We run our own machine-tending cells, with our own fitters, and pay for every repair ourselves. We need a six-axis industrial robot arm on its own pedestal, with an air-operated gripper, to load and unload parts of up to 3 kg. It works two shifts a day in a dry hall at 5 to 45 °C, among dust and oil mist. It is bolted to the floor inside a fenced cell.

A dropped part can wreck a machine, so the gripper must keep its hold if air or power fails, and the arm must not sink. Our fitters have hand tools and a workshop crane. They should be able to change what wears without sending the arm away. Air and a dozen signal cores must reach the tool end of the arm.

Our control cabinet exists already and is not part of this order. We expect to need 800 arms a year across our plants.

| Need | Target or limit |
|---|---|
| Load at the tool face, gripper included | 5 kg, centred up to 150 mm ahead of it |
| Reach, from the upright axis to the wrist centre | 1.44 m |
| Sweep about the base | at least 300° |
| Speed | 120°/s on the three main axes, 280°/s on the wrist axes |
| Return to a taught point, from any side | within 0.2 mm |
| Mass with pedestal and gripper | at most 400 kg |
| Footing on the floor | at most 850 by 850 mm |
| Change of any motor, on site | within 1 hour |
| Tool face | ISO 9409-1-40-4-M6 |
| Supply | cabinet of 4 kVA with a 370 V drive bus, 24 V and RS-485; air at 6 bar |
| Safety | ISO 10218-1 |
| Works cost without cabinet | at most €14,000 |

**Design reasoning**

**What the load asks of each axis**

The worst case is the arm stretched level with 5 kg centred 150 mm ahead of the tool face, which is 235 mm from the wrist centre. The wrist then carries 5 × 9.81 × 0.235 = 11.5 N m. With estimated masses of 9 kg for the tube and 4 kg for the wrist, the elbow carries about 95 N m.

Reach comes from a 600 mm lower arm, a 720 mm upper arm set 120 mm above the elbow, and a shoulder 150 mm ahead of the upright axis. With the lower arm 70° forward, that gives 150 + 600 sin 70° + √(720² + 120²) = 1,444 mm.

**Keeping the third motor off the elbow**

Axis 3 could have its motor and gearbox at the elbow. That is about 30 kg at 564 mm, or 166 N m more on a shoulder that already holds about 280 N m, and the elbow's 95 N m would then bear on it too. Even with 112 N m taken off by springs, the 429 N m left pass the 400 N m that axis 2 can give continuously.

So both gearboxes flank the lower arm at the shoulder. The far one turns the arm. The near one turns a 100 mm crank, and a parallel rod passes its motion to the elbow. The arm's near hub runs on a ball bearing around the crank's shaft, so the arm is held on both sides.

The rod has a price. At +70° its lever shrinks to 100 cos 70° = 34 mm, and the 400 N m that axis 3 too can give continuously load it with 11.7 kN. The shoulder also becomes 768 mm wide over its motors, because the arm fills the gap between the cases.

Two tension springs help the arm back from either end of its travel. Fully forward, they pull about 540 N each on a 104 mm lever, which takes 112 N m off axis 2.

**One gear train, used three times**

Bought cycloidal reducers would have less play, but I expect them to cost more, and they are exchanged whole. The cost limit and the buyer's own fitters point to plain spur gears in oil: 17/83, 17/87 and 17/86 teeth, or 126 to 1. Using the same train on axes 1, 2 and 3 makes 2,400 sets a year, enough to drop-forge the output wheel.

At 120°/s the motors turn at 20 × 126.4 = 2,530 rpm. The 1.1 kW shoulder motors give 3.5 × 126 = 440 N m before losses, and I rate axis 2 at 400. Axis 1 lifts nothing. Its 500 N m peak brings an estimated 60 kg m² to full speed in about 0.25 s.

The last mesh carries 750 / 0.086 = 8.7 kN at peak. On 32 mm of module 2 teeth that is about 450 MPa at the pinion's root, so the gears are 16MnCr5, case hardened and ground.

No mesh of this train is adjusted. Each gear casting's bearing seats are bored in one set-up, and a mesh has 0.03 mm of play, about twice that at the motor's pinion. This settles the case material. Over 40 K, aluminium would open the 103 mm centres by 0.045 mm relative to steel gears, which about doubles that play. The cases are sand-cast iron.

On axis 1 the output wheel stands still and the frame walks round it. The frame runs in a crossed roller bearing and the wheel in its own tapered bearings, so a rigid tie would make the two fight. A pressed steel diaphragm, 1.5 mm thick, ties the wheel to the base. At 500 N m its shear stress is 500,000 / (2π × 42² × 1.5) = 30 MPa.

**A wrist without motor cables**

Motors in the wrist would need cables through axes 4 and 5, and those wear. Instead, three 200 W motors sit around the elbow. Axis 4 turns the 72 mm aluminium tube through a 16 to 1 gearbox and spur gears. Axes 5 and 6 drive two shafts, one inside the other, then mitre gears and belts. A strain wave unit comes last in each, so the play before it is divided by about 50.

Axis 5 has 18 N m against the 11.5 N m needed, and axis 4 has 25. Elbow housing, wrist fork and tilt housing are cast in A356 to spare the shoulder. At 800 a year, sand moulds suit these shapes better than die-casting tools.

**Getting five lines through a turning base**

A loop outside the base would catch on fixtures. The lines instead stand on edge in a spiral inside the drum, 2.25 turns between radii of 184 and 82 mm, backed by a plastic band. Over ±170° it winds between 1.78 and 2.72 turns, so the lines bend but do not twist. They rise through the hollow output wheel. Three of them end in a junction box, and from there each motor has its own power and resolver leads, with plugs. The user cable and the air hose run on outside the arm to the elbow. There a valve takes the air and two of the cable's fourteen cores. A coiled hose leads the air to the gripper, and a coiled cable between its turns leads the other twelve cores from a terminal box to a socket on the gripper's adapter.

**Stopping and holding**

Every motor has a spring-applied brake. On axis 2 it holds 6 × 126.4 = 758 N m against 280. Axes 1, 2, 3 and 5 end on polyurethane buffers.

The stop pin of axis 1 is meant to be sacrificed. Its 22 mm neck of mild steel yields fully at 22³ / 6 × 235 = 417 N m, or about 6 kN at the buffer. One screw holds the pin, but it comes out downward, so the base has to be taken off the frame to renew it.

The bought gripper closes by spring and opens by air. With 380 N shared by two jaws and a friction of 0.2, it holds 76 N. A 3 kg part weighs 29 N. Oil brings the friction nearer 0.1 and the hold to 38 N, while stopping axis 1 with 500 N m asks for 3 × √(9.81² + (500 / 60 × 1.68)²) = 51 N. The fingers must therefore be shaped to the part.

**Putting it together, and taking it apart**

The turntable is built with its harness, closed from below and bolted to the welded pedestal. The far gearbox, lower arm and near gearbox follow. Crank and rod slide in from behind, and one M20 bolt draws the crank onto its spigot. The upper arm is built on a bench, then pinned at the elbow and rod, and the springs follow.

Motors 1 to 3 each come off with four screws. The brakes of axes 2 and 3 go with them, and a slipped prop would drop the arm, so it is first let down onto a buffer. For motor 2 that is the front one at the shoulder, where even without a load 280 − 5 × 9.81 × 0.564 − 112 = 140 N m hold the arm down. For motor 3 the lower arm stands upright on its own brake, and the upper arm rests on its buffer, 70° below level. If the motor can't drive the arm there, the crane lowers it, with the brake released or, should that stick, with the motor drawn off while the arm hangs in the sling and nobody stands under it. If motor 2 fails with the lower arm leaning back, or less than about 7° forward, springs and weight draw it backward, so it is lowered onto the rear buffer. There the springs pull only about 100 N each on an 82 mm lever, and 280 − 28 − 16 = 236 N m hold the arm down. Motor 3 first sets the upper arm 10° below level for the front buffer or 10° above it for the rear one, as otherwise a buffer at the elbow meets first and the arm hangs on the brake of axis 3. Motors 5 and 6 pull out backward once the belt cover is off, their belts are slipped off and their leads are freed at the plug plate under the elbow housing. The backup battery is changed from outside.

**Check against the brief**

- **Load:** static torque is met on every axis. Life over two shifts is to be tested.
- **Reach:** met, 1,444 mm.
- **Sweep:** met, 340°.
- **Speed:** met by ratio on axes 1, 2 and 4, and on axis 3 while the lower arm stands still. Missed when axes 2 and 3 both run at full speed the same way: the crank then needs 240°/s, or 5,060 rpm at a motor rated for 3,000. Would the buyer accept a controller that keeps the two speeds together to 3,000 / 126.4 × 6 = 142°/s? Axes 5 and 6 need about 3,170 and 3,110 rpm, a little above the 2,980 rpm at which 200 W gives full torque, so they are to be tested.
- **Return to a point:** missed from any side. The play of axis 1 adds up to about 0.7 mm at full reach. Approach from one side should remove it, which is to be tested. No sensor sits on the output side to correct it. Axes 2 and 3 have the same gears, and where their load changes sides, the play is still 0.7 × 600 / 1,444 = 0.3 mm on axis 2 and, over the 730 mm from elbow to wrist centre, 0.35 mm on axis 3. The two spur meshes of axis 4 add (0.03 + 0.06) / 44 = 2 mrad, or 0.5 mm at a load 235 mm off its axis, besides the play of its gearbox. So all four need a sensor on the output side. As their errors add, each must be finer than 0.2 / (1,444 + 600 + 730 + 235) = 0.066 mrad, and whether the cabinet can steer by them has to be worked out.
- **Mass:** met by estimate, 347 kg.
- **Footing:** met, 740 by 730 mm. The power plug stands out behind it, above the floor.
- **Motor change:** missed for axis 4, whose roll gear case must come off first. The others are to be timed. The elbow housing needs a lid through which the gearmotor comes out; its size and the housing's stiffness have to be worked out.
- **Tool face:** met for the bolt circle, threads, pin hole and 25 mm recess. The recess is 4 mm deep, which is to be checked against the standard and the buyer's other tools.
- **Air and signals at the tool end:** air and twelve cores get there, but the coiled hose and the coiled cable are to be tested together over the full travel of axes 4 and 6. As the valve takes two cores, a twelve-core user cable would leave only ten for the tool, so it has fourteen, and its socket sixteen poles.
- **Supply:** the motors total 3.6 kW at the shaft. The draw over a real cycle is to be tested. Whether motors, brakes and resolver board suit the cabinet's 370 V, 24 V and RS-485 has to be checked on their data sheets.
- **Holding on failure:** met at rest for arm and gripper, missed for an oily part in a hard stop until the fingers are changed. Grip during a hard stop is to be tested.
- **Dust and oil mist:** seals and gaskets are in place, to be tested. Motors are usually rated to 40 °C, so their torque in a hall at 45 °C has to be worked out.
- **ISO 10218-1:** to be tested. Only the controller limits axes 4 and 6.
- **Cost:** not costed, so the €14,000 isn't shown to be kept; parts and hours must be priced before release. The repeated gear train, the sand castings and the catalogue bearings and belts serve it.

Two more weak spots remain. Near the end of axis 3, the rod's 11.7 kN at 400 N m exceeds the roughly 9.6 kN static rating of its bearings, so after a hard run into that stop, bearings and pins must be checked and perhaps renewed. The gear train's 750 N m peak would make it 22 kN. The rod needs larger bearings, and the controller must cap the torque there to suit them. And the spiral harness and the stop pin of axis 1 can only be reached from below, so the arm has to be lifted off its pedestal to replace either.

The output sensors of axes 1 to 4, the lid of the elbow housing, the larger rod bearings and the shaped fingers are not yet in the model that follows. They hold up its release, and so do the pricing and the buyer's answer on the speed limit.

design.py (build123d, millimetres) builds the pieces and their assembly, and ends with product, the parts list, where each made piece names the folder of its shop programs. Part 1 of 6:

FILE: design.py
"""Six-axis parallel-link industrial robot, 5 kg and 1.44 m, on its pedestal, with an air gripper."""

import functools
import math

from build123d import *


# ---------------------------------------------------------------- axes and pose
PEDESTAL_H = 300
SHOULDER_X, SHOULDER_Z = 150, 370
LOWER_ARM, CRANK, TUBE_Z, UPPER_ARM, HAND = 600, 100, 120, 720, 85
AXIS_2, AXIS_3 = -29.5, -12  # from upright and from level; positive tips forward
AXIS_5 = 90 - AXIS_3

# ---------------------------------------------------------------- shop standards
STOCK, DRAFT, CHAMFER = 3, 1.5, 0.5  # machining stock on castings, draft in degrees, lead-in
RIM_REACH = 3  # a rim's chamfer runs out that far beyond it
PRESS, SLIP = 0.04, 0.04  # added to and taken off the shaft
PIN_M6, CUP_OVERSIZE = 0.015, 0.03  # as sold: hardened parallel pins, and drawn cups before they are pressed in
PITCH = {3: 0.5, 4: 0.7, 5: 0.8, 6: 1, 8: 1.25, 10: 1.5, 12: 1.75, 16: 2, 20: 2.5}
TAP_DRILL = {3: 2.5, 4: 3.3, 5: 4.2, 6: 5, 8: 6.8, 10: 8.5, 12: 10.2, 16: 14, 20: 17.5}
CLEAR = {3: 3.4, 4: 4.5, 5: 5.5, 6: 6.6, 8: 9, 10: 11, 12: 13.5, 16: 17.5, 20: 22}  # ISO 273, medium
CAP_HEAD = {3: (5.5, 2.5), 4: (7, 3), 5: (8.5, 4), 6: (10, 5), 8: (13, 6), 10: (16, 8), 12: (18, 10), 20: (30, 17)}  # ISO 4762: head, key
BUTTON_HEAD = {3: (5.7, 1.65, 2), 4: (7.6, 2.2, 2.5), 8: (14, 4.4, 5)}  # ISO 7380: head, height, key
SUNK_HEAD = {4: 8.96}  # ISO 10642
MARK_D, GAUGE_PIN = 3, 6  # zero marks of axes 1 and 4 to 6, calibration pin holes of axes 2 and 3
MIDDLE = [(0, 0)]


def journal(bearing):
    """Shaft size k5 for a bearing (bore, outside, width)."""
    return bearing[0] + (0.005 if bearing[0] < 30 else 0.01)


def seat_for(bearing):
    """Housing size M6."""
    return bearing[1] - (0.005 if bearing[1] < 50 else 0.015)


def sliding_seat(bearing):
    """Housing size H6, for an outer ring that slides in after its inner ring is pressed on."""
    return bearing[1] + 0.01


def polar(radius, angle, about=(0, 0)):
    return about[0] + radius * math.cos(math.radians(angle)), about[1] + radius * math.sin(math.radians(angle))


def ring_of(count, circle, start=0, about=(0, 0)):
    return [polar(circle / 2, start + 360 * k / count, about) for k in range(count)]


def four(u, v, about=(0, 0)):
    return [(about[0] + a * u, about[1] + b * v) for a, b in ((1, 1), (-1, 1), (-1, -1), (1, -1))]


def apart(stage):
    """Centre distance of a spur stage (module, pinion, wheel)."""
    return stage[0] * (stage[1] + stage[2]) / 2


def heading(start, end):
    return math.degrees(math.atan2(end[1] - start[1], end[0] - start[0]))


def train_layout(slow_angle, fast_angle, motor_angle):
    """Centres of the slow shaft, the fast shaft and the motor, from the output."""
    slow = polar(apart(OUTPUT_STAGE), slow_angle)
    fast = polar(apart(MIDDLE_STAGE), fast_angle, slow)
    return slow, fast, polar(apart(MOTOR_STAGE) + MOTOR_PLAY, motor_angle, fast)


# ---------------------------------------------------------------- pedestal
PEDESTAL_X, PEDESTAL_L, PEDESTAL_W, PEDESTAL_WALL, TOP_T = -10, 560, 520, 8, 20
FLOOR_L, FLOOR_W, FLOOR_T, FLOOR_CORNER = 740, 730, 16, 85
FLOOR_OPENING = (460, 420)
WALL_H = PEDESTAL_H - TOP_T - FLOOR_T
LEVELLING_BOLTS = four(140, 305) + four(325, 140)
ANCHOR_HOLES, ANCHOR_D = four(228, 315), 18
TOP_CLAMP_HOLES = four(110, 110)  # hold the plate on the mill

# ---------------------------------------------------------------- base, from its mounting face
DRUM_R, DRUM_H, DRUM_WALL, COLLAR_R, COLLAR_H, BASE_RIBS = 206, 101, 11, 134, 110, 20
FOOT_R, FOOT_H, FOOT_ANGLES = 230, 32, (0, 126, -126)
FOOT_BOLTS = [polar(FOOT_R, a) for a in FOOT_ANGLES]
SLEEVE_D, SLEEVE_H = 22, 16
BOX_BACK, BOX_FRONT, BOX_HALF, BOX_H = -276, -206, 130, 148
HOOD_L, HOOD_HALF, HOOD_H, HOOD_Z, PLATE_T = 77, 118, 126, 79, 5
HOOD_SCREWS = four(104, 49)
GASKET_T, REBATE, REBATE_LAND = 3, 2, 4  # foam, squeezed by a third
POWER_SOCKET, SIGNAL_SOCKET, USER_SOCKET, AIR_INLET = (-62, -4), (0, -32), (42, -32), (80, -30)
POWER_THREAD, POWER_LEAD, RESOLVER_LEAD = 42, 8, 6
BOARD_AT, BOARD_SIZE, BOARD_T, STANDOFF_H = (30, 20), (126, 60), 1.6, 12
BOARD_HOLES, BOARD_SOCKETS = four(58, 25), [(-46, -14), (26, -21), (-46, 16)]  # supply, resolvers, battery
BATTERY_AT, BATTERY_L, PLATE_EARTH, BASE_EARTH = (-78, 37), 22, (-70, -44), (-18, 116)
MAIN_BEARING, BEARING_Z = (115, 240, 28), 80  # crossed roller ring RU178
INNER_BOLTS, OUTER_BOLTS, OUTER_BOLT_Z = ring_of(12, 139, 15), ring_of(12, 214, 15), 69
DIAPHRAGM_T, CROWN_R, FOLD_R, BRIM_R = 1.5, 50, 76, 119
BRIM_START, BRIM_STOCK = 87, 0.1  # ground off each face of the brim
DIAPHRAGM_Z = BEARING_Z + BRIM_STOCK - DIAPHRAGM_T
STOP_R, STOP_Z, STOP_BODY = 182, 108, 32
STOP_D, STOP_SHANK, STOP_NECK, STOP_BOSS_H, THICK_BUFFER = 20, 28, (22, 24), 46, (19.4, 38, 22)
CABLE_FLOOR_R, CABLE_FLOOR_Z, CABLE_FLOOR_T, CABLE_FLOOR_SCREWS = 190, 5, 1.5, [polar(201, a) for a in FOOT_ANGLES]
# The harness of axis 1 stands on edge. From the floor up: motors 1 to 3, resolvers, user cable, motors 4 to 6, air.
HARNESS, HARNESS_Z = (12, 11, 10, 10, 8), CABLE_FLOOR_Z + 1  # diameters
HARNESS_LEVELS = [HARNESS_Z + sum(HARNESS[:k]) + d / 2 for k, d in enumerate(HARNESS)]
HARNESS_RISERS = [polar(10, angle) for angle in (219, 138, 296, 64, 0)]  # in the guide tube
SPIRAL_R, SPIRAL_START, SPIRAL_STEPS = (184, 82), 155, 18  # in eighths of a turn
SPIRAL_END, BAND, BAND_TIES = SPIRAL_START - 45 * SPIRAL_STEPS, (1, 9, 57), 15  # the band's thickness and edges
STACK_CLAMP, CLAMP_TOP, CLAMP_FOOT_T, CLAMP_LIFT, CLAMP_SCREWS = (8.5, 10), 63, 5, 3, [(14, -5.5), (14, 5.5)]
CLAMP_BOSS = polar(SPIRAL_R[0] + 5, SPIRAL_START)

# ---------------------------------------------------------------- main gear train, from the face that its output leaves
MOTOR_STAGE, MIDDLE_STAGE, OUTPUT_STAGE = (1, 17, 83), (1.25, 17, 87), (2, 17, 86)  # module and teeth
# No mesh is set. The flanks are ground after hardening, to ISO 1328 grade 4, and each casting's seats and pin holes are bored in one set-up.
# Of a mesh's 0.03 mm of play, runout takes up to 0.009, the centres 0.008 and warm gears 0.012.
BACKLASH, MOTOR_PLAY = 0.015, 0.04  # mm off each tooth; added to the centres of a motor's pinion, for the play of its pilot
SHIM_T = 0.5  # shims are chosen at assembly, to preload bearings and to set mitre gears
OUTPUT_BEARING, TAIL_BEARING, SLOW_BEARING, FAST_BEARING = (80, 110, 20), (50, 72, 15), (20, 47, 14), (15, 32, 9)
OUTPUT_SEAL, SEAL_TRACK, SEAL_LEAD_IN, OUTPUT_BORE, CAP_D = (80, 100, 7), 79.9, (2, 4), 40, 62
OUTPUT_END, SEAT_Z, RIM_Z, MOTOR_Z = -4, 32, 84, 114  # shaft end, bearing shoulders, cover joint, motor flange
OUTPUT_TEETH, SLOW_TEETH, MIDDLE_TEETH, FAST_TEETH, FIRST_TEETH = (51, 83), (50, 83), (33, 50), (33, 52), (64, 74)
SLOW_SEAT, FAST_SEAT = 25, 17
SLOW_CAP, FAST_CAP = (30, 8), (22, 7)  # close the ways for the press's anvil
SLOW_KEY, FAST_KEY = (8, 7, 14, 4), (5, 5, 16, 3)  # DIN 6885: width, height, length, depth in the shaft
SLOW_KEY_Z, FAST_KEY_Z = 41.5, 64
OUTPUT_HOLES, OUTPUT_GRIP = ring_of(10, 60), 44
OUTPUT_DOWELS, OUTPUT_BOLTS = OUTPUT_HOLES[::5], OUTPUT_HOLES[1:5] + OUTPUT_HOLES[6:]
BASE_TRAIN, SIDE_TRAIN = train_layout(150, 100, 160), train_layout(235, 180, 125)
MOTOR_PILOT, PILOT_DEPTH, PINION_HOLE = 80, 6, 24
BASE_MOTOR, SIDE_MOTOR, WRIST_MOTOR = (120, 245, 130), (100, 180, 115), (55, 125, 63)  # square, length, bolt circle
MOTOR_PADS = {BASE_MOTOR: (2, 14), SIDE_MOTOR: (3, 17)}  # margin round the flange, corner radius

# ---------------------------------------------------------------- turning frame and deck
FRAME_Z = BEARING_Z + MAIN_BEARING[2]
DECK_Z, DECK_T, FRAME_RIM = FRAME_Z + RIM_Z, 14, 16
FRAME_SOLES = (5, 15)  # under the slow and the fast shaft, from the main bearing
FRAME_LOBES = [(0, 0, 162), (*BASE_TRAIN[1], 66), (-150, 125, 48), (-150, -125, 48), (BASE_TRAIN[1][0], -BASE_TRAIN[1][1], 66)]
DECK_LOBES = [(0, 0, 168), (200, 72, 26), (-90, 170, 30), (-216, 170, 30), (-216, -170, 30), (-90, -170, 30), (200, -72, 26)]
DECK_SCREWS = [*(polar(154, a) for a in (-76, -46, -16, 16, 46, 76)), (-70, 167), (-70, -167), (-190, 45), (-190, -45), (-182, -149), (-128, -167)]
FRAME_LUGS = [polar(174, 31), (-210, 85), (-210, -85), polar(174, -31)]  # hold the casting on the mill
DECK_DOWELS = [polar(154, 61), (-190, -90)]
CASE_Y, SADDLE_Y, SADDLE_H, SADDLE_HALF, SADDLES = 90, 58, 245, 38, (35, -185)  # saddles along x, from the shoulder
SKIRT_Z, SKIRT_T = -143, 16
SKIRT_BOLTS = [(x + s * 22, SKIRT_Z) for x in SADDLES for s in (-1, 1)]
SKIRT_DOWELS = [(x, SKIRT_Z) for x in SADDLES]
CASE_SLOT = [(*polar(s, heading((0, 0), SKIRT_DOWELS[0]), SKIRT_DOWELS[0]), 4 + SLIP / 2) for s in (-1, 1)]  # clocks the crank gear case
JUNCTION_AT, JUNCTION_SIZE, JUNCTION_WALL, JUNCTION_FEET = (-193, -70), (100, 180, 49), 3, 5
JUNCTION_SCREWS, JUNCTION_LID_SCREWS = four(30, 72), four(43, 83)
GLAND_SIZES, LOW_ROW, HIGH_ROW = {6: (15, 18), 8: (19, 22), 10: (24, 25), 11: (24, 25), 12: (24, 25)}, 19, 42  # by cable: flats and length of M12, M16 and M20
TRUNK_GLANDS = {0: ("+X", 18, HIGH_ROW), 1: ("+X", 43, LOW_ROW), 3: ("+X", 68, HIGH_ROW)}  # by line of the harness: wall, place along it and row
POWER_GLANDS = [("+Y", -27, HIGH_ROW), ("+Y", -7, LOW_ROW), ("-Y", -2, HIGH_ROW), *(("+X", y, HIGH_ROW) for y in (-14, -70, -42))]  # axes 1 to 6
RESOLVER_GLANDS = [("+Y", 11, HIGH_ROW), ("+Y", 29, LOW_ROW), ("-Y", 29, HIGH_ROW), *(("+X", y, LOW_ROW) for y in (-1, -56, -28))]
FILLER_AT, DECK_EARTHS = (-76, -138), [(-231, 62), (95, 25)]
DRAIN_AT, DRAIN_Y = (41, 130), -137
GUIDE_TUBE, GUIDE_FLANGE_T, GUIDE_SEAT, GUIDE_CIRCLE, GUIDE_DRAFT = (32.4, 36), 3, DECK_Z + 24, 86, 0.55
GUIDE_TOP, STOPPER = GUIDE_SEAT + GUIDE_FLANGE_T, (16, 4)  # the stopper's length in the tube and its head
HARNESS_ARM_T, HARNESS_ARM_HALF = 10, 26.5
CLIP_T, CLIP_REACH, LONG_CLIP_REACH, CLIP_LOOP, HARNESS_LOOP = 1.5, 22, 36, (24, 11), (30, 17)
DECK_CLIPS, COVER_CLIP, HOUSING_CLIP = [(-175, -186), (-105, -186), (88, -18)], (-32, -32), (52, -21)
SADDLE_CLIP = (195, -76)  # keeps the wrist motors' leads beside the crank's sweep
LINE_TIES = [((15, -211, 213), 26), ((62, -211, 250), 35)]  # on the outside lines, with the angle at which these climb

# ---------------------------------------------------------------- shoulder gear cases
CASE_R, CASE_WALL, COVER_T, HUB_Z = 105, 12, 10, RIM_Z + 25
CASE_LOBES = [(0, 0, CASE_R), (*SIDE_TRAIN[0], 73), (*SIDE_TRAIN[1], 60), *((SIDE_TRAIN[2][0] - 36, SIDE_TRAIN[2][1] + v, 20) for v in (-36, 36))]
COVER_SCREWS = [*(polar(99, a) for a in (-45, 5, 55, 105)), (-108.5, 53), (-203, -25), *(polar(54, a, SIDE_TRAIN[1]) for a in (232,)), polar(67, 285, SIDE_TRAIN[0])]
COVER_DOWELS = [polar(99, 30), polar(54, 256, SIDE_TRAIN[1])]
COVER_POCKETS = (-55, 5, 65, 125, 180)
OIL_PLUGS = [(-98, 26), (-18, -104)]
CARRIER_SCREWS, CARRIER_PILOT, SUPPORT_BEARING = ring_of(6, 156, 15), 4, (90, 115, 13)
ARM_GAUGE, ELBOW_GAUGE = polar(120, 70), (-20, -42)  # from shoulder and elbow: the holes line up at zero
SHOULDER_RANGE, OVERRUN = (-70, 70), 2  # axis 2, from upright; its buffers and the low one of axis 3 stand that far past the range
# The stop of axis 2. The arm's 48 J at full speed squeeze a pad 5 mm, with 18 kN and 10 MPa; with drive and weight still pushing, 11 mm and 37 kN.
LUG_R, LUG_HALF, STOP_BLOCK, STOP_PAD = 72, 24, (60, 40), (56, 36, 25)
BLOCK_SCREWS, BLOCK_DOWEL, BLOCK_GRIP, PAD_SCREWS, PAD_FLOOR = [(-16, -5), (16, -5)], [(0, 9)], 27, [(0, 13), (0, 31)], 4


def at_stops(points, ends=(-1, 1)):
    """Points of the rear and front stop blocks, as (x, z) from the shoulder."""
    places = []
    for end in ends:
        lug = end * (SHOULDER_RANGE[1] + OVERRUN) - 90
        places += [polar(LUG_HALF + STOP_PAD[2] + STOP_BLOCK[1] / 2 + v, lug + 90 * end, polar(LUG_R + u, lug)) for u, v in points]
    return places


# ---------------------------------------------------------------- lower arm, crank, rod and springs
ARM_HALF, ARM_WALL, ARM_HUB_R, ARM_TOP_R, ARM_FACE, FORK_HALF, SUPPORT_Y = 40, 8, 70, 40, 42, 23, -54
ARM_LOBES = [(0, 0, ARM_HUB_R), (14, 90, 64), (0, LOWER_ARM, ARM_TOP_R)]
ARM_WEB, ARM_PADS, ARM_WINDOW_Z, CLIP_PAD = (-10, 132, 468), [(26, 166), (23, 345)], 250, (76, 157)
PIN_RELIEF, ARM_EARTH_Y = (-59, 509, 39), 23  # the relief lets the rod's pin pass at the end of axis 3
LEAD_CLAMP, LEAD_ROWS, LEAD_PITCH, LEAD_CLAMP_SCREWS = (32, 10, 27), (13.5, 21), 9, [(-8, 0), (8, 0)]  # power and resolver leads, from the clamp's back
WEB_T, WEB_CLAMP_Z, ARM_HOLLOW_R = 7, 456, 9
CRANK_Y, CRANK_T, ROD_Y, ROD_T, ROD_EYE_R = -30, 25, 8, 22, 27
CRANK_SPIGOT, CRANK_DOWEL, CRANK_GRIP, ROD_PIN_END = (40, 4), 12, 25, 58
ELBOW_RANGE, HIGH_OVERRUN = (-65, 70), 0.5  # axis 3, from the lower arm; the high buffer stands closer, so that it has stopped the rod before the arm's web
LOW_POST_R, LOW_POST_L = 84, 60
_low, _high = (past + math.degrees(math.acos((CRANK**2 + r**2 - (ROD_EYE_R + THICK_BUFFER[1] / 2) ** 2) / (2 * CRANK * r))) for r, past in ((LOW_POST_R, OVERRUN), (CRANK, HIGH_OVERRUN)))
LOW_POST, HIGH_POST = polar(LOW_POST_R, 180 - ELBOW_RANGE[0] + _low), polar(CRANK, 180 - ELBOW_RANGE[1] - _high)  # they meet the rod's eye
BUFFER_Y = ROD_Y - ROD_T / 2 + 1
ROD_BACK, ROD_FRONT, ROD_HOLES = -32, 17, [(4, 133), (4, 325)]
ROD_BEARING, ELBOW_BEARING = (20, 42, 16), (25, 47, 15)
SPRING_ANCHOR, SPRING_Z, SPRING_Y = polar(122, 128), 450, 66
SPRING_D, SPRING_WIRE, SPRING_COILS, SPRING_FREE = 46, 5.5, 47, 351
PIVOT_BEARING, ROLLER_W, ROLLER_ROOT, ROLLER_D = (14, 20, 16), 16, 26, 34
SPRING_TOP = polar(SPRING_Z, 90 - AXIS_2)
SPRING_SPAN = math.dist(SPRING_ANCHOR, SPRING_TOP)
SPRING_FITTED = round(SPRING_SPAN + ROLLER_ROOT + SPRING_WIRE, 2)

# ---------------------------------------------------------------- upper arm, from the tube's axis above the elbow
HOUSING_BACK, NOSE_X, NOSE_R, HOUSING_WALL, BULKHEAD = -65, 237, 56, 6, 16
SECTION = [(-124, -58, 30), (124, -58, 30), (124, 46, 40), (38, 96, 40), (-38, 96, 40), (-124, 46, 40)]  # y, z, corner radius
NECK_SECTION = [(-48, -48, 42), (48, -48, 42), (48, 20, 42), (20, 48, 42), (-20, 48, 42), (-48, 20, 42)]
SIDES_FALL, CROWN_FALL = (50, 200), (105, 190)  # where the housing flows into its nose
EAR_IN, EAR_OUT = 45, 64
EAR_LOBES = [(0, -TUBE_Z, 42), (-45, -TUBE_Z, 58), (-CRANK, -TUBE_Z, 28), (-40, -56, 18), (48, -56, 18)]
EAR_HOLES = [((-55, 26 - TUBE_Z), 20), ((-52, -22 - TUBE_Z), 34)]
ELBOW_PIN_D, ELBOW_SCREWS, ROD_PIN_D = 32, ring_of(4, 44, 45), 25
ELBOW_BORE, NILOS_T = 40, 0.3
END_WASHER = (8.4, 35, 3)  # wider than the bores in which it keeps the rod pin and the stop pin
PANEL_X, PANEL_Z, PANEL_T, PANEL_HALF, PANEL_WINDOW, PANEL_SCREWS = 110, -57, 3, (36, 49), (24, 39), four(30, 42)  # wrist motor plugs
PANEL_FLOOR = 9  # wall behind the plug plate, which is let in so that the plugs clear the lower arm at the stop of axis 3
POWER_SOCKETS, RESOLVER_SOCKETS = ([(x, y) for y in (-26, 0, 26)] for x in (-11, 15))
POWER_PLUG, RESOLVER_PLUG, SOCKET_L = (17, 20), (12, 32), 12  # thread and height of the outlet
CLAMP_RIB, LEAD_ARCH, ARCH_POCKET = (-17, -69), (22, -64), (31, 15)  # the leads are clamped above the elbow and turn down again in a pocket
ROLL_CASE_L, ROLL_FLOOR, MOTOR_PLATE_T, BELT_COVER_L = 53, 25, 10, 52
ROLL_SEAT_X, PLATE_X = HOUSING_BACK - ROLL_FLOOR, HOUSING_BACK - ROLL_CASE_L
BELT_X = PLATE_X - MOTOR_PLATE_T
PLATE_SCREWS = [(58, 68), (-58, 68), (-50, -44), (50, -44)]
PLATE_DOWELS = [(-76, -44), (62, 46)]
BELT_COVER_SCREWS = [(88, 52), (-88, 52), (-100, -44), (100, -44)]
BRACKET_Y, BRACKET_T, BRACKET_SCREWS = -127, 5, [(-92, 39), (-92, -39)]
HOUSING_PAD_Y = SECTION[0][0] - 2
VALVE_AT, VALVE_SCREWS = (-146, 56), [(-11, -9), (11, -9)]
TERMINAL_AT, TERMINAL_SCREWS = (-118, 86), [(0, -14), (0, 8)]
ROLL_TEETH, ROLL_MOTOR_Z = (24, 30, 88), 60  # module 1: pinion, intermediate gear, wheel
ROLL_PINION_HOLE, GEARBOX_SHOULDER, PINION_WASHER = 28, 4, (4.3, 16, 2)  # the pinion passes the hole on its gearmotor
_to_wheel, _to_pinion = apart((1, *ROLL_TEETH[1:])), apart((1, *ROLL_TEETH[:2])) + MOTOR_PLAY
IDLER_AT = polar(_to_wheel, 90 - math.degrees(math.acos((_to_wheel**2 + ROLL_MOTOR_Z**2 - _to_pinion**2) / (2 * _to_wheel * ROLL_MOTOR_Z))))
NOSE_BEARING, SMALL_BEARING, SHAFT_BEARING, NEEDLE_BEARING = (65, 90, 17), (10, 19, 5), (25, 37, 7), (15, 21, 16)
IDLER_BEARING = (10, 22, 6)
NOSE_SEAL, ROLL_SEAL, NOSE_SCREWS, NOSE_CAP_L = (72, 85, 8), (50, 65, 8), ring_of(6, 100, 30), 36
TUBE_D, TUBE_BORE, TUBE_STEP, TUBE_END, TUBE_SPIGOT = 72, 30, 140, 515, 64
ROLL_WHEEL_L, ROLL_PILOT, ROLL_SCREWS = 15, 7, ring_of(8, 40)
TUBE_SCREWS, TUBE_DOWEL = ring_of(6, 46, 30), [polar(23, 0)]
GEARBOX_L, GEARBOX_RATIO, WRIST_PILOT, WRIST_SHAFT = 50, 16, 40, (12, 30)
PULLEY_TEETH, BELT_PITCH, BELT_W, PULLEY_W, BELT_Y = (24, 32), 5, 9, 13, 84.8  # HTD 310-5M-9
PULLEY_HUB_D, PULLEY_HUB_END, PULLEY_HUB_GAP = 45, 24, 2  # clamping hub of the outer shaft's pulley, and its room to the motor plate
PINCH_W, PINCH_SLIT, PINCH_BRIDGE = 7, 1, 10  # the hub's slit ring; it is cut free to PINCH_BRIDGE past the axis
PINCH_SCREW, PINCH_SEAT, PINCH_AT = (3, 20), 12, (16, PULLEY_HUB_END - PINCH_W / 2)  # the screw across the slit
MOTOR_SEAT_T, SEAT_SPACER, SEAT_TRAVEL, SEAT_SCREWS = 8, 14, 2, four(9, 36, (13, 0))  # the seats slide to tension the belts
OUTER_SHAFT, INNER_SHAFT, CROSS_SHAFT, FLAT = (25, 2.7), 15, 10, 0.5
OUTER_TUBE, GROUND_END = 25.4, 40  # the outer shaft is inch tube, ground at its ends

# ---------------------------------------------------------------- wrist, from its centre, and tool, from the flange
WRIST_R, WRIST_HALF, WRIST_BACK, THROAT_X, GAP_HALF, ADAPTER_X = 53, 60, -172, -74, 35, -223
WRIST_SCREWS, WRIST_DOWELS, RETAINER_SCREWS, RETAINER_T = ring_of(4, 90, 45), ring_of(2, 86, 90), ring_of(3, 48), 2
WRIST_CAP_D, WRIST_CAP_SCREWS, FRONT_BOSS = 72, ring_of(4, 61, 45), (50, 0)
LOWER_COVER_SCREWS, UPPER_COVER_SCREWS = ([(x, z) for x in (-160, -110, -60)] for z in (-43, 43))
SIDE_COVER_T, SIDE_COVER_SCREWS = 4, [*UPPER_COVER_SCREWS, FRONT_BOSS]
LID_T, TENSIONER_LID, LID_SCREWS = 2, (-167, -42, -48, -6), [(-154, -12), (-54, -12)]
CROSS_X, GEAR_ROOM, BELT_POCKET = -122.5, (-154, -82, 44), [(-127, 0, 34), (0, 0, 42)]
TILT_MITRES, TURN_MITRES = (1, 32, 5.5), (1, 20, 4.5)  # module, teeth, face width; one pair lies inside the other
SHAFT_TIP, COLLAR_Y, NOSE_Y, SEAT_Y, CARTRIDGE_END = 13, 21.5, 23, 42, 45  # from the mitres' apex: shaft, its collar, inner bearing, flange, outer bearing
SHAFT_NOSE, CROSS_END, FLANGE_SHAFT_END, FLANGE_BEARING_END = 8, 52.5, 65.5, 55.5
HUB_SCREW, SMALL_WASHER, LARGE_WASHER, NIP = (4, 10), 10, 12, 0.5  # each hub stands NIP past its shaft's end, so that the screw clamps it
OUTER_TIP, INNER_TIP, INNER_HUB = 26.5, 12.5, 22.5  # from the same apex
CARTRIDGE_D, CARTRIDGE_FLANGE, CARTRIDGE_SCREWS = 35, 52, ring_of(3, 44)
REDUCER_SEAT_D, REDUCER_FLANGE, REDUCER_SEAT_SCREWS = 62, 80, ring_of(6, 71)
WRIST_PULLEY, WRIST_PITCH, PULLEY_Y = 24, 3, CARTRIDGE_END + 0.5  # HTD 318-3M-9
TENSIONER_AT, TENSIONER_D, THROW = (-78, -17), 24, 3
TILT_R, TILT_HALF, TILT_NOSE, NOSE_HALF, TILT_SEAT_Y = 46, 30, 54, 29, 15
TILT_CAP, FLANGE_CAP, FLANGE_PILOT = (22, 7), (13, 4.5), 18
TILT_WAVE_D, TILT_WAVE_L, TILT_WAVE_PILOT, TILT_WAVE_BORE = 90, 19, 60, 30
TILT_RING_SCREWS, TILT_HUB_SCREWS = ring_of(6, 80, 30), ring_of(6, 50, 30)
TILT_POSTS, TILT_POST, TILT_BUFFER = [polar(61, a) for a in (156, -156)], (10, 90), (9.7, 18, 40)  # the stop of axis 5
WAVE_D, WAVE_L, WAVE_RATIO, WAVE_SCREWS, FLANGE_SCREWS = 55, 23, 50, ring_of(6, 48, 30), ring_of(4, 33, 22.5)
FLANGE_D, FLANGE_T, FLANGE_RECESS, TOOL_SCREWS, TOOL_DOWEL = 50, 8, 25, ring_of(4, 40, 45), [polar(20, 0)]  # ISO 9409-1-40-4-M6
FLANGE_DOWEL = [polar(16.5, 67.5)]
OUTER_SHAFT_X = (BELT_X - PULLEY_HUB_GAP - PULLEY_HUB_END, UPPER_ARM + CROSS_X - OUTER_TIP)
INNER_SHAFT_X = (OUTER_SHAFT_X[0] - SEAT_SPACER, UPPER_ARM + CROSS_X - INNER_TIP)
GRIPPER, ADAPTER_T, GRIPPER_SCREWS = (76, 64, 82), 12, four(31, 25)
TOOL_SOCKET_AT, SOCKET_SCREWS = (13, 6), [(-5, 0), (5, 0)]  # on the adapter's side, beside the air fitting
JAW_Y, JAW_H, JAW_STROKE, FINGER = 16, 22, 8, (32, 108, 10)
COIL_R, COIL_TURNS = 23, 26
COIL_WAY = [(-108, -188, 46), (-5, -176, 22), (122, -166, -18), (205, -125, -68), (308, -80, -116), (425, -50, -142), (520, -32, -138), (610, -22, -128)]


# ================================================================ outlines and bodies
def hull(*circles):
    """The circles (u, v, radius) that a band round them all touches, anticlockwise."""
    touched = []
    for step in range(1440):
        u, v = polar(1, step / 4 + 0.1)
        outermost = max(circles, key=lambda c: c[0] * u + c[1] * v + c[2])
        if touched[-1:] != [outermost]:
            touched.append(outermost)
    return touched[:-1] if len(touched) > 1 and touched[0] == touched[-1] else touched


def rounded(corners):
    """The corner circles of an anticlockwise polygon (u, v, radius); inside corners get a negative radius."""
    circles = []
    for before, here, after in zip(corners[-1:] + corners[:-1], corners, corners[1:] + corners[:1]):
        come, go = heading(before, here), heading(here, after)
        turn = (go - come + 180) % 360 - 180
        radius = math.copysign(here[2], turn)
        circles.append((*polar(radius / math.cos(math.radians(turn / 2)), come + turn / 2 + 90, here), radius))
    return circles


def oblong(u0, u1, v0, v1, radius):
    return rounded([(u0, v0, radius), (u1, v0, radius), (u1, v1, radius), (u0, v1, radius)])


def grown(circles, by):
    return [(u, v, r + by) for u, v, r in circles]


def drafted(circles, rise):
    """A cast outline, that far from its parting."""
    return grown(circles, -rise * math.tan(math.radians(DRAFT)))


def arcs(circles):
    """For each circle of an outline: the circle, and the angles of the outward normal where the band meets and leaves it."""
    normals = [math.degrees(math.atan2(b[1] - a[1], b[0] - a[0]) - math.acos((a[2] - b[2]) / math.dist(a[:2], b[:2])))
               for a, b in zip(circles, circles[1:] + circles[:1])]
    return [(c, meet, meet + ((leave - meet) % 360 if c[2] > 0 else -((meet - leave) % 360)))
            for c, meet, leave in zip(circles, normals[-1:] + normals[:-1], normals)]


def outline(circles):
    """A sketch of arcs and their tangents."""
    with BuildSketch() as sketch:
        if len(circles) == 1:
            with Locations(circles[0][:2]):
                Circle(circles[0][2])
        else:
            spans = [[polar(c[2], a, c) for a in (meet, (meet + leave) / 2, leave)] for c, meet, leave in arcs(circles)]
            with BuildLine():
                for span, following in zip(spans, spans[1:] + spans[:1]):
                    ThreePointArc(*span)
                    Line(span[2], following[0])
            make_face()
    return sketch.sketch


def plane(axis, level):
    """Sketches across X are in (y, z), across Y in (x, z), across Z in (x, y)."""
    return {"X": Plane.YZ.offset(level), "Y": Plane.XZ.offset(-level), "Z": Plane.XY.offset(level)}[axis]


def pad(circles, start, end, edge=0, axis="Z", draft=DRAFT):
    """An outline drawn out from start to end with draft, its far edge rounded."""
    with BuildPart() as part:
        extrude(plane(axis, start) * outline(circles), (start - end) if axis == "Y" else (end - start), taper=draft)
        if edge:
            fillet(part.edges().filter_by_position(getattr(Axis, axis), end - 0.01, end + 0.01), edge)
    return part.part


def slab(circles, half, edge=0, draft=DRAFT):
    """A pad to each side of the parting at y = 0."""
    with BuildPart() as part:
        add(pad(circles, 0, -half, edge, "Y", draft))
        mirror(about=Plane.XZ)
    return part.part


def arris(side, level, circles):
    """What a chamfer takes off the rim of a face."""
    start, end = level - sign(side) * (CHAMFER + RIM_REACH), level + 0.8 * sign(side) * CHAMFER
    with BuildPart() as part:
        add(pad(grown(circles, RIM_REACH + CHAMFER), start, end, axis=side[1], draft=0))
        loft([plane(side[1], z) * outline(grown(circles, RIM_REACH - abs(z - start))) for z in (start, end)], ruled=True, mode=Mode.SUBTRACT)
    return part.part


def blend(part, radius, where=lambda point: True):
    """Fillets the sharp inside corners of the casting being built."""
    normals = {}
    for skin in part.faces():
        for edge in skin.edges():
            normals.setdefault(edge, []).append(skin.normal_at(edge @ 0.5))
    creases = {edge: n[0] - n[1] for edge, n in normals.items() if len(n) == 2 and n[0].dot(n[1]) < 0.9 and where(edge @ 0.5)}
    fillet([edge for edge, across in creases.items() if part.solid().is_inside(edge @ 0.5 + 0.2 * across.normalized())], radius)


def revolved(profile):
    """A profile (radius, z) turned about Z."""
    with BuildPart() as part:
        with BuildSketch(Plane.XZ):
            Polygon(*profile, align=None)
        revolve(axis=Axis.Z)
    return part.part


def steps(start, *lengths, bore=False, chamfer=CHAMFER):
    """The line (radius, z) of a stepped shaft or bore, each step (diameter, up to z), its open corners chamfered."""
    line, metal = [], 1 if bore else -1
    for k, (d, end) in enumerate(lengths):
        opens = [j not in range(len(lengths)) or (lengths[j][0] - d) * metal > 2 * chamfer for j in (k - 1, k + 1)]
        line += [(d / 2 + metal * chamfer, start), (d / 2, start + chamfer)] if opens[0] else [(d / 2, start)]
        line += [(d / 2, end - chamfer), (d / 2 + metal * chamfer, end)] if opens[1] else [(d / 2, end)]
        start = end
    return line


def half_tooth(module, count, radius):
    """Half the angle of a 20 degree involute tooth at that radius."""
    base, involute = module * count / 2 * math.cos(math.radians(20)), lambda a: math.tan(a) - a
    return math.degrees((math.pi / 2 - BACKLASH / module) / count + involute(math.radians(20)) - involute(math.acos(min(base / radius, 1))))


def tooth_gap(module, count):
    """The gap after the tooth that stands on +x."""
    pitch, step = module * count / 2, 360 / count
    root, foot = pitch - 1.25 * module, max(pitch * math.cos(math.radians(20)), pitch - 1.25 * module)
    radii = (foot, pitch + 0.2 * module, pitch + 1.1 * module)
    with BuildSketch() as sketch:
        with BuildLine():
            ends = []
            for flank in (lambda r: polar(r, half_tooth(module, count, r)), lambda r: polar(r, step - half_tooth(module, count, r))):
                ThreePointArc(*map(flank, radii))
                if foot > root:
                    Line(flank(root), flank(foot))
                ends.append((flank(root), flank(radii[2])))
            Line(ends[0][0], ends[1][0])
            Polyline(ends[0][1], polar(pitch + 1.3 * module, step / 2), ends[1][1])
        make_face()
    return sketch.sketch


# ================================================================ features
# Each works on the part being built and enters itself in that piece's table of features.
# A side ("+Z", "-Y") is where the tool comes from; a level is the place of a face along that axis.
_tables = [[]]


def piece(build):
    @functools.cache
    @functools.wraps(build)
    def built(*sizes):
        _tables.append([])
        part = build(*sizes)
        part.features = _tables.pop()
        return part
    return built


def enter(kind, **sizes):
    _tables[-1].append({"kind": kind, **sizes})


def sign(side):
    return 1 if side[0] == "+" else -1


def spot(side, level, point):
    return {"X": (level, *point), "Y": (point[0], level, point[1]), "Z": (*point, level)}[side[1]]


def way(side):
    return spot(side, sign(side), (0, 0))


def on(side, level, points=MIDDLE):
    """Places on a face, with z out of it."""
    return [Plane(spot(side, level, p), spot(side, 0, (1, 0)), way(side)).location for p in points]


def sink(side, level, points, profile):
    with Locations(*on(side, level, points)):
        add(revolved([(0, profile[0][1]), *profile, (0, profile[-1][1])]), mode=Mode.SUBTRACT)


def turned(outer, inner=()):
    enter("turned", outer=outer, inner=list(inner))
    add(revolved([*outer, *(inner[::-1] or [(0, outer[-1][1]), (0, outer[0][1])])]))


def plate(circles, thickness, holes=(), windows=()):
    """Flat stock cut to an outline, with holes (points, diameter) and windows."""
    enter("plate", outline=circles, thickness=thickness, holes=list(holes), windows=list(windows))
    extrude(outline(circles), thickness)
    for opening in [*windows, *([(*p, d / 2)] for points, d in holes for p in points)]:
        extrude(outline(opening), thickness, mode=Mode.SUBTRACT)


def faced(side, level):
    enter("faced", side=side, level=level)
    with Locations(*on(side, level)):
        Box(2000, 2000, 50, align=(Align.CENTER, Align.CENTER, Align.MIN), mode=Mode.SUBTRACT)


def milled(side, level, circles, depth):
    enter("milled", side=side, level=level, outline=circles, depth=depth)
    add(pad(circles, level, level - sign(side) * depth, axis=side[1], draft=0), mode=Mode.SUBTRACT)


def bored(side, level, points, d, depth, fit=False, lead_in=True):
    enter("bored", side=side, level=level, points=points, d=d, depth=depth, fit=fit, lead_in=fit and lead_in)
    sink(side, level, points, [*([(d / 2 + CHAMFER, 0), (d / 2, -CHAMFER)] if fit and lead_in else [(d / 2, 0)]), (d / 2, -depth)])


def spigot(side, level, d, height, around):
    """Leaves a round register standing in a face that is cleared to the diameter around."""
    enter("spigot", side=side, level=level, d=d, depth=height, around=around)
    with Locations(*on(side, level)):
        add(revolved([(d / 2 - CHAMFER, 0), (around / 2, 0), (around / 2, -height), (d / 2, -height), (d / 2, -CHAMFER)]), mode=Mode.SUBTRACT)


def drilled(side, level, points, d, depth):
    enter("drilled", side=side, level=level, points=points, d=d, depth=depth)
    sink(side, level, points, [(d / 2, 0), (d / 2, -depth - 0.5)])


def drilled_and_chamfered(side, level, points, d, depth):
    enter("drilled", side=side, level=level, points=points, d=d, depth=depth, countersink=d + 2 * CHAMFER)
    sink(side, level, points, [(d / 2 + CHAMFER, 0), (d / 2, -CHAMFER), (d / 2, -depth - 0.5)])


def counterbored(side, level, points, d, depth):
    enter("counterbored", side=side, level=level, points=points, d=d, depth=depth)
    sink(side, level, points, [(d / 2, 0), (d / 2, -depth)])


def countersunk(side, level, points, m, depth):
    enter("drilled", side=side, level=level, points=points, d=CLEAR[m], depth=depth, countersink=SUNK_HEAD[m])
    sink(side, level, points, [(SUNK_HEAD[m] / 2, 0), (CLEAR[m] / 2, (CLEAR[m] - SUNK_HEAD[m]) / 2), (CLEAR[m] / 2, -depth - 0.5)])


def tapped(side, level, points, m, depth, through=False):
    drill_depth = depth + (0.5 if through else 2.5 * PITCH[m])
    enter("tapped", side=side, level=level, points=points, d=m, depth=depth, drill_depth=drill_depth, through=through)
    end = [(m / 2, -drill_depth)] if through else [(m / 2, -depth), (TAP_DRILL[m] / 2, -depth), (TAP_DRILL[m] / 2, -drill_depth)]
    sink(side, level, points, [(m / 2, 0), *end])


def reamed(side, level, points, d, depth, through=False):
    drill_depth = depth + (0.5 if through else 1)
    enter("reamed", side=side, level=level, points=points, d=d, depth=depth, drill_depth=drill_depth, through=through)
    sink(side, level, points, [(d / 2 + 0.3, 0), (d / 2, -0.3), (d / 2, -drill_depth)])


def chamfered_rim(side, level, circles):
    enter("rim", side=side, level=level, outline=circles)
    add(arris(side, level, circles), mode=Mode.SUBTRACT)


def chamfered_mouths(side, level, points, d):
    enter("mouth", side=side, level=level, points=points, d=d)
    sink(side, level, points, [(d / 2 + CHAMFER, 0), (d / 2 - CHAMFER, -2 * CHAMFER)])


def zero_mark(side, level, point):
    drilled(side, level, [point], MARK_D, 1.5)


def teeth(module, count, start, end):
    enter("teeth", module=module, count=count, start=start, end=end)
    gaps = [Pos(Z=start) * Rot(Z=360 * k / count) * gap for gap in tooth_gap(module, count).faces() for k in range(count)]
    extrude(gaps, end - start, dir=(0, 0, 1), mode=Mode.SUBTRACT)


def cove(z, root, width, corner):
    """A groove with round corners."""
    enter("cove", z=z, d=root, width=width, corner=corner)
    with BuildSketch(Plane.XZ) as sketch:
        add(outline(hull(*((r + corner, z + s * (width / 2 - corner), corner) for r in (root / 2, root) for s in (-1, 1)))))
    revolve(sketch.sketch, Axis.Z, mode=Mode.SUBTRACT)


def sawn(d, length, wall=0):
    enter("sawn", d=d, wall=wall, length=length)
    Cylinder(d / 2, length, align=(Align.CENTER, Align.CENTER, Align.MIN))
    if wall:
        Hole(d / 2 - wall)


def sawn_square(side, length):
    enter("sawn", side_length=side, length=length)
    Box(length, side, side, align=(Align.CENTER, Align.CENTER, Align.MIN))


def ground_ends(d, length, reach):
    for start in (0, length - reach):
        enter("ground", d=d, start=start, end=start + reach)
        add(Pos(Z=start) * ring(d, d + 2, reach), mode=Mode.SUBTRACT)


def lead_ins(d, length):
    for line in ([(d / 2 - 0.3, 0), (d / 2, 1)], [(d / 2, length - 1), (d / 2 - 0.3, length)]):
        enter("lead-in", line=line)
        add(revolved([*line, (d, line[1][1]), (d, line[0][1])]), mode=Mode.SUBTRACT)


def keyseat(d, z, key):
    milled("+X", d / 2 + 1, [(0, z + s * (key[2] - key[0]) / 2, key[0] / 2) for s in (-1, 1)], key[3] + 1)


def keyway(d, start, end, key):
    top = d / 2 - key[3] + key[1] + 0.3
    enter("keyway", width=key[0], top=top, start=start, end=end)
    with Locations((0, 0, start)):
        Box(top, key[0], end - start, align=(Align.MIN, Align.CENTER, Align.MIN), mode=Mode.SUBTRACT)

def flat(d, start, end):
    enter("flat", level=d / 2 - FLAT, start=start, end=end, d=d)
    with Locations((d / 2 - FLAT, 0, start)):
        Box(d, d, end - start, align=(Align.MIN, Align.CENTER, Align.MIN), mode=Mode.SUBTRACT)


def flat_in_bore(d, start, end):
    with Locations((d / 2 - FLAT, 0, start)):
        Box(FLAT + 0.1, d / 2, end - start, align=(Align.MIN, Align.CENTER, Align.MIN))


# ================================================================ pedestal
@piece
def make_floor_plate():
    x, y, c = FLOOR_L / 2, FLOOR_W / 2, FLOOR_CORNER
    corners = [(x, y - c), (x - c, y), (c - x, y), (-x, y - c), (-x, c - y), (c - x, -y), (x - c, -y), (x, c - y)]
    rim, (u, v) = rounded([(*p, 5) for p in corners]), (size / 2 for size in FLOOR_OPENING)
    with BuildPart() as part:
        plate(rim, FLOOR_T, windows=[oblong(-u, u, -v, v, 40)])
        chamfered_rim("+Z", FLOOR_T, rim)
        drilled_and_chamfered("+Z", FLOOR_T, ANCHOR_HOLES, ANCHOR_D, FLOOR_T)
        tapped("+Z", FLOOR_T, LEVELLING_BOLTS, 16, FLOOR_T, through=True)
    return part.part


def pedestal_wall(length):
    rim = oblong(-length / 2, length / 2, 0, WALL_H, 1)
    with BuildPart() as part:
        plate(rim, PEDESTAL_WALL)
        chamfered_rim("+Z", PEDESTAL_WALL, rim)
        chamfered_rim("-Z", 0, rim)
    return part.part


@piece
def make_pedestal_side():
    return pedestal_wall(PEDESTAL_L)


@piece
def make_pedestal_end():
    return pedestal_wall(PEDESTAL_W - 2 * PEDESTAL_WALL)


@piece
def make_pedestal_top():
    rim = oblong(PEDESTAL_X - PEDESTAL_L / 2, PEDESTAL_X + PEDESTAL_L / 2, -PEDESTAL_W / 2, PEDESTAL_W / 2, 1)
    with BuildPart() as part:
        plate(rim, TOP_T)
        chamfered_rim("+Z", TOP_T, rim)
        chamfered_rim("-Z", 0, rim)
        drilled("+Z", TOP_T, TOP_CLAMP_HOLES, CLEAR[6], TOP_T)
        bored("+Z", TOP_T, FOOT_BOLTS[1:], SLEEVE_D, 4, fit=True)
        tapped("+Z", TOP_T, FOOT_BOLTS, 16, TOP_T, through=True)
    return part.part


@piece
def make_locating_sleeve():
    with BuildPart() as part:
        turned(steps(0, (SLEEVE_D - SLIP, SLEEVE_H)), steps(0, (CLEAR[16], SLEEVE_H), bore=True))
    return part.part


# ================================================================ base
@functools.cache
def base_casting():
    """Open below and parted at its sole. A casting is its body and its cores."""
    with BuildPart() as foot:
        add(pad(rounded([(170, -42, 8), (FOOT_R + 24, -35, 10), (FOOT_R + 24, 35, 10), (170, 42, 8)]), -STOCK, FOOT_H + 2, 4))
        for y in (-24, 24):  # gussets
            loft([Pos(Z=z) * outline([(185, y, r), (tip, y, r)]) for z, tip, r in ((FOOT_H - 2, FOOT_R + 11, 6), (DRUM_H - 9, DRUM_R - 11, 4.5))], ruled=True)
    with BuildPart() as room:
        with BuildSketch(Plane.XZ) as half:
            Polygon((0, -STOCK), (DRUM_R - DRUM_WALL, -STOCK), (DRUM_R - DRUM_WALL - 2, 82), (COLLAR_R + 2, 89), (COLLAR_R, 63), (90, 63), (89, 78), (0, 78), align=None)
            fillet(half.vertices().filter_by(lambda v: v.X > 100 and v.Y > 0), 6)
        revolve(axis=Axis.Z)
        add(pad(oblong(BOX_BACK + 17, -150, 10 - BOX_HALF, BOX_HALF - 10, 8), -STOCK, 80, 5))
        add(pad(oblong(BOX_BACK + 15, BOX_FRONT - 10, 12 - BOX_HALF, BOX_HALF - 12, 10), -STOCK, BOX_H - 10, 5, draft=1))
        add(pad([(*CLAMP_BOSS, 20)], 92, CLAMP_TOP - 2), mode=Mode.SUBTRACT)
        add(pad([(0, 0, DRUM_R - DRUM_WALL - 4)], -STOCK, -30, draft=5))  # prints
        add(pad(oblong(BOX_BACK + 20, -150, 16 - BOX_HALF, BOX_HALF - 16, 10), -STOCK, -28, draft=5))
    with BuildPart() as part:
        with BuildSketch(Plane.XZ) as half:
            Polygon((0, -STOCK), (DRUM_R, -STOCK), (DRUM_R - 3, DRUM_H), (DRUM_R - 15, DRUM_H), (DRUM_R - 20, DRUM_H - 8), (COLLAR_R + 3, 100),
                    (COLLAR_R, COLLAR_H), (117, COLLAR_H), (116, 82), (88.9, 82), (88.8, 78), (0, 78), align=None)
            fillet(half.vertices().filter_by(lambda v: v.X > 120 and v.Y > 0), 4)
        revolve(axis=Axis.Z)
        with BuildPart(mode=Mode.PRIVATE) as rib:
            with Locations(Pos(COLLAR_R - 4, 0, COLLAR_H - 2) * Rot(Y=7)):
                add(pad(hull((0, 0, 7), (64, 0, 7)), -13, 0, 3, draft=10))
        with PolarLocations(0, BASE_RIBS, 180 / BASE_RIBS):
            add(rib.part)
        add([Rot(Z=a) * foot.part for a in FOOT_ANGLES])
        blend(part, 3, lambda point: point.Z < 91)
        add(pad(oblong(BOX_BACK + 10, -140, 1 - BOX_HALF, BOX_HALF - 1, 12), -STOCK, 91, 6))
        add(pad(oblong(BOX_BACK - STOCK - 3, BOX_FRONT, -BOX_HALF, BOX_HALF, 14), -STOCK, BOX_H, 10, draft=1))
        add(pad(oblong(-STOP_R - 28, -STOP_R + 14, -11, 11, 4), 90, STOP_Z + 12, 3))  # stop lug
    return part.part, [room.part]


def poured(casting):
    body, cores = casting
    add(body)
    for core in cores:
        add(core, mode=Mode.SUBTRACT)


@piece
def make_base():
    seat = DIAPHRAGM_Z + BRIM_STOCK
    with BuildPart() as part:
        poured(base_casting())
        faced("-Z", 0)
        bored("-Z", 0, FOOT_BOLTS[1:], SLEEVE_D, SLEEVE_H - 3.5, fit=True)
        bored("-Z", 0, CABLE_FLOOR_SCREWS, 26, CABLE_FLOOR_Z)
        tapped("-Z", CABLE_FLOOR_Z, CABLE_FLOOR_SCREWS, 4, 10)
        counterbored("-Z", OUTER_BOLT_Z - 7, OUTER_BOLTS, 16, 7)
        drilled("-Z", OUTER_BOLT_Z, OUTER_BOLTS, CLEAR[8], 13)
        bored("-Z", CLAMP_TOP - 2, [CLAMP_BOSS], 40, 2)
        tapped("-Z", CLAMP_TOP, [polar(v, SPIRAL_START + 90, polar(SPIRAL_R[0] + u, SPIRAL_START)) for u, v in CLAMP_SCREWS], 4, 8)
        faced("-X", BOX_BACK)
        milled("-X", BOX_BACK, oblong(-90, 90, 22, 100, 14), 17)
        tapped("-X", BOX_BACK, [(y, z + HOOD_Z) for y, z in HOOD_SCREWS], 6, 18, through=True)
        tapped("-X", BOX_BACK, [BASE_EARTH], 5, 8)
        bored("+Z", COLLAR_H, MIDDLE, MAIN_BEARING[1] + 0.2, COLLAR_H - seat, fit=True)
        bored("+Z", seat, MIDDLE, 186, 17)
        counterbored("+Z", FOOT_H + 3, FOOT_BOLTS, 32, 3)
        drilled("+Z", FOOT_H, FOOT_BOLTS, CLEAR[16], FOOT_H)
        zero_mark("-Y", 5 - COLLAR_R, (DRAIN_AT[0], COLLAR_H - 5))
    return part.part


@piece
def make_cable_floor():
    """Closes the base under the harness's spiral."""
    rim = []
    for angle, screw in zip(FOOT_ANGLES, CABLE_FLOOR_SCREWS):
        before, after = ((*polar(CABLE_FLOOR_R + 3.2, angle + s * 3.1), -3) for s in (-1, 1))
        rim += [before, (*screw, 7), after, (0, 0, CABLE_FLOOR_R)]
    with BuildPart() as part:
        plate(rim, CABLE_FLOOR_T, [(CABLE_FLOOR_SCREWS, CLEAR[4])])
    return part.part


def hood_outline():
    return oblong(-HOOD_HALF, HOOD_HALF, -HOOD_H / 2, HOOD_H / 2, 10)


def hood_opening():
    """At the base's end, with a lug in each corner."""
    u, v, (a, b) = HOOD_HALF - 9, HOOD_H / 2 - 9, (c - 7 for c in HOOD_SCREWS[0])
    quarter = [(u, b, 4), (a, b, 7), (a, v, 4)]
    half = quarter + [(-x, y, r) for x, y, r in quarter[::-1]]
    return rounded(half + [(-x, -y, r) for x, y, r in half])


@functools.cache
def connector_housing_casting():
    with BuildPart() as part:
        add(pad(hood_outline(), -2, HOOD_L + 2, draft=1))
        add(pad(hood_opening(), HOOD_L + 2, -2, draft=1), mode=Mode.SUBTRACT)
    return part.part, []


@piece
def make_connector_housing():
    with BuildPart() as part:
        poured(connector_housing_casting())
        for side, level in (("+Z", HOOD_L), ("-Z", 0)):
            faced(side, level)
            milled(side, level, oblong(REBATE_LAND - HOOD_HALF, HOOD_HALF - REBATE_LAND, REBATE_LAND - HOOD_H / 2, HOOD_H / 2 - REBATE_LAND, 9), REBATE)
            drilled(side, level, HOOD_SCREWS, 8, HOOD_L / 2)
    return part.part


@piece
def make_connector_gasket():
    u, v = (half - REBATE_LAND - 0.3 for half in (HOOD_HALF, HOOD_H / 2))
    with BuildPart() as part:
        plate(oblong(-u, u, -v, v, 9), GASKET_T, [(HOOD_SCREWS, CLEAR[6])], [hood_opening()])
    return part.part


def moved(points, by):
    return [(u + by[0], v + by[1]) for u, v in points]


@piece
def make_connector_plate():
    with BuildPart() as part:
        plate(grown(hood_outline(), -1), PLATE_T, [(HOOD_SCREWS, CLEAR[6]), ([POWER_SOCKET], POWER_THREAD), ([SIGNAL_SOCKET, USER_SOCKET, AIR_INLET, BATTERY_AT], 22)])
        drilled("+Z", PLATE_T, moved(BOARD_HOLES, BOARD_AT), 4.2, PLATE_T)
        tapped("+Z", PLATE_T, [PLATE_EARTH], 5, PLATE_T, through=True)
    return part.part


@piece
def make_measurement_board():
    with BuildPart() as part:
        with BuildSketch():
            Rectangle(*BOARD_SIZE)
            with Locations(*BOARD_HOLES):
                Circle(1.6, mode=Mode.SUBTRACT)
        extrude(amount=BOARD_T)
    return part.part


def diaphragm_form(face, reach, floor):
    """All that lies under the hat's lower (-1) or upper (1) face."""
    top, lift = FRAME_Z + OUTPUT_END - DIAPHRAGM_Z - DIAPHRAGM_T, face * DIAPHRAGM_T / 2
    middle = [(-10, floor - 10, 2), (reach + 10, floor - 10, 2), (reach + 10, 0, 2), (FOLD_R + 8, 0, 6), (FOLD_R, -4, 6), (FOLD_R - 8, 0, 6),
              (CROWN_R + 3, 0, 5), (CROWN_R, top, 6), (-10, top, 2)]
    with BuildPart() as part:
        with BuildSketch(Plane.XZ):
            with Locations((0, DIAPHRAGM_T / 2)):
                add(outline(grown(rounded(middle), lift)))
            with Locations((0, floor)):
                Rectangle(reach, 100, align=Align.MIN, mode=Mode.INTERSECT)
        revolve(axis=Axis.Z)
    return part.part


@piece
def make_diaphragm():
    """Its brim lies under the main bearing, so it is ground like a shim, parallel within 0.01."""
    crown = FRAME_Z + OUTPUT_END - DIAPHRAGM_Z
    with BuildPart() as part:
        add(diaphragm_form(1, BRIM_R, -10))
        add(diaphragm_form(-1, BRIM_R + 1, -11), mode=Mode.SUBTRACT)
        with Locations((0, 0, -1 + BRIM_STOCK), (0, 0, DIAPHRAGM_T - BRIM_STOCK)):
            add(ring(2 * BRIM_START, 2 * BRIM_R + 2, 1), mode=Mode.SUBTRACT)
        drilled("+Z", crown, MIDDLE, OUTPUT_BORE + 2, DIAPHRAGM_T)
        drilled("+Z", crown, OUTPUT_BOLTS, CLEAR[10], DIAPHRAGM_T)
        drilled("+Z", crown, OUTPUT_DOWELS, CLEAR[8], DIAPHRAGM_T)
        drilled("+Z", DIAPHRAGM_T, OUTER_BOLTS, CLEAR[8], DIAPHRAGM_T)
    return part.part


@piece
def make_clamp_ring():
    with BuildPart() as part:
        plate([(0, 0, 42)], 6, [(MIDDLE, OUTPUT_BORE + 1)])
        drilled("+Z", 6, OUTPUT_BOLTS, CLEAR[10], 6)
        reamed("+Z", 6, OUTPUT_DOWELS, 8, 6, through=True)
    return part.part
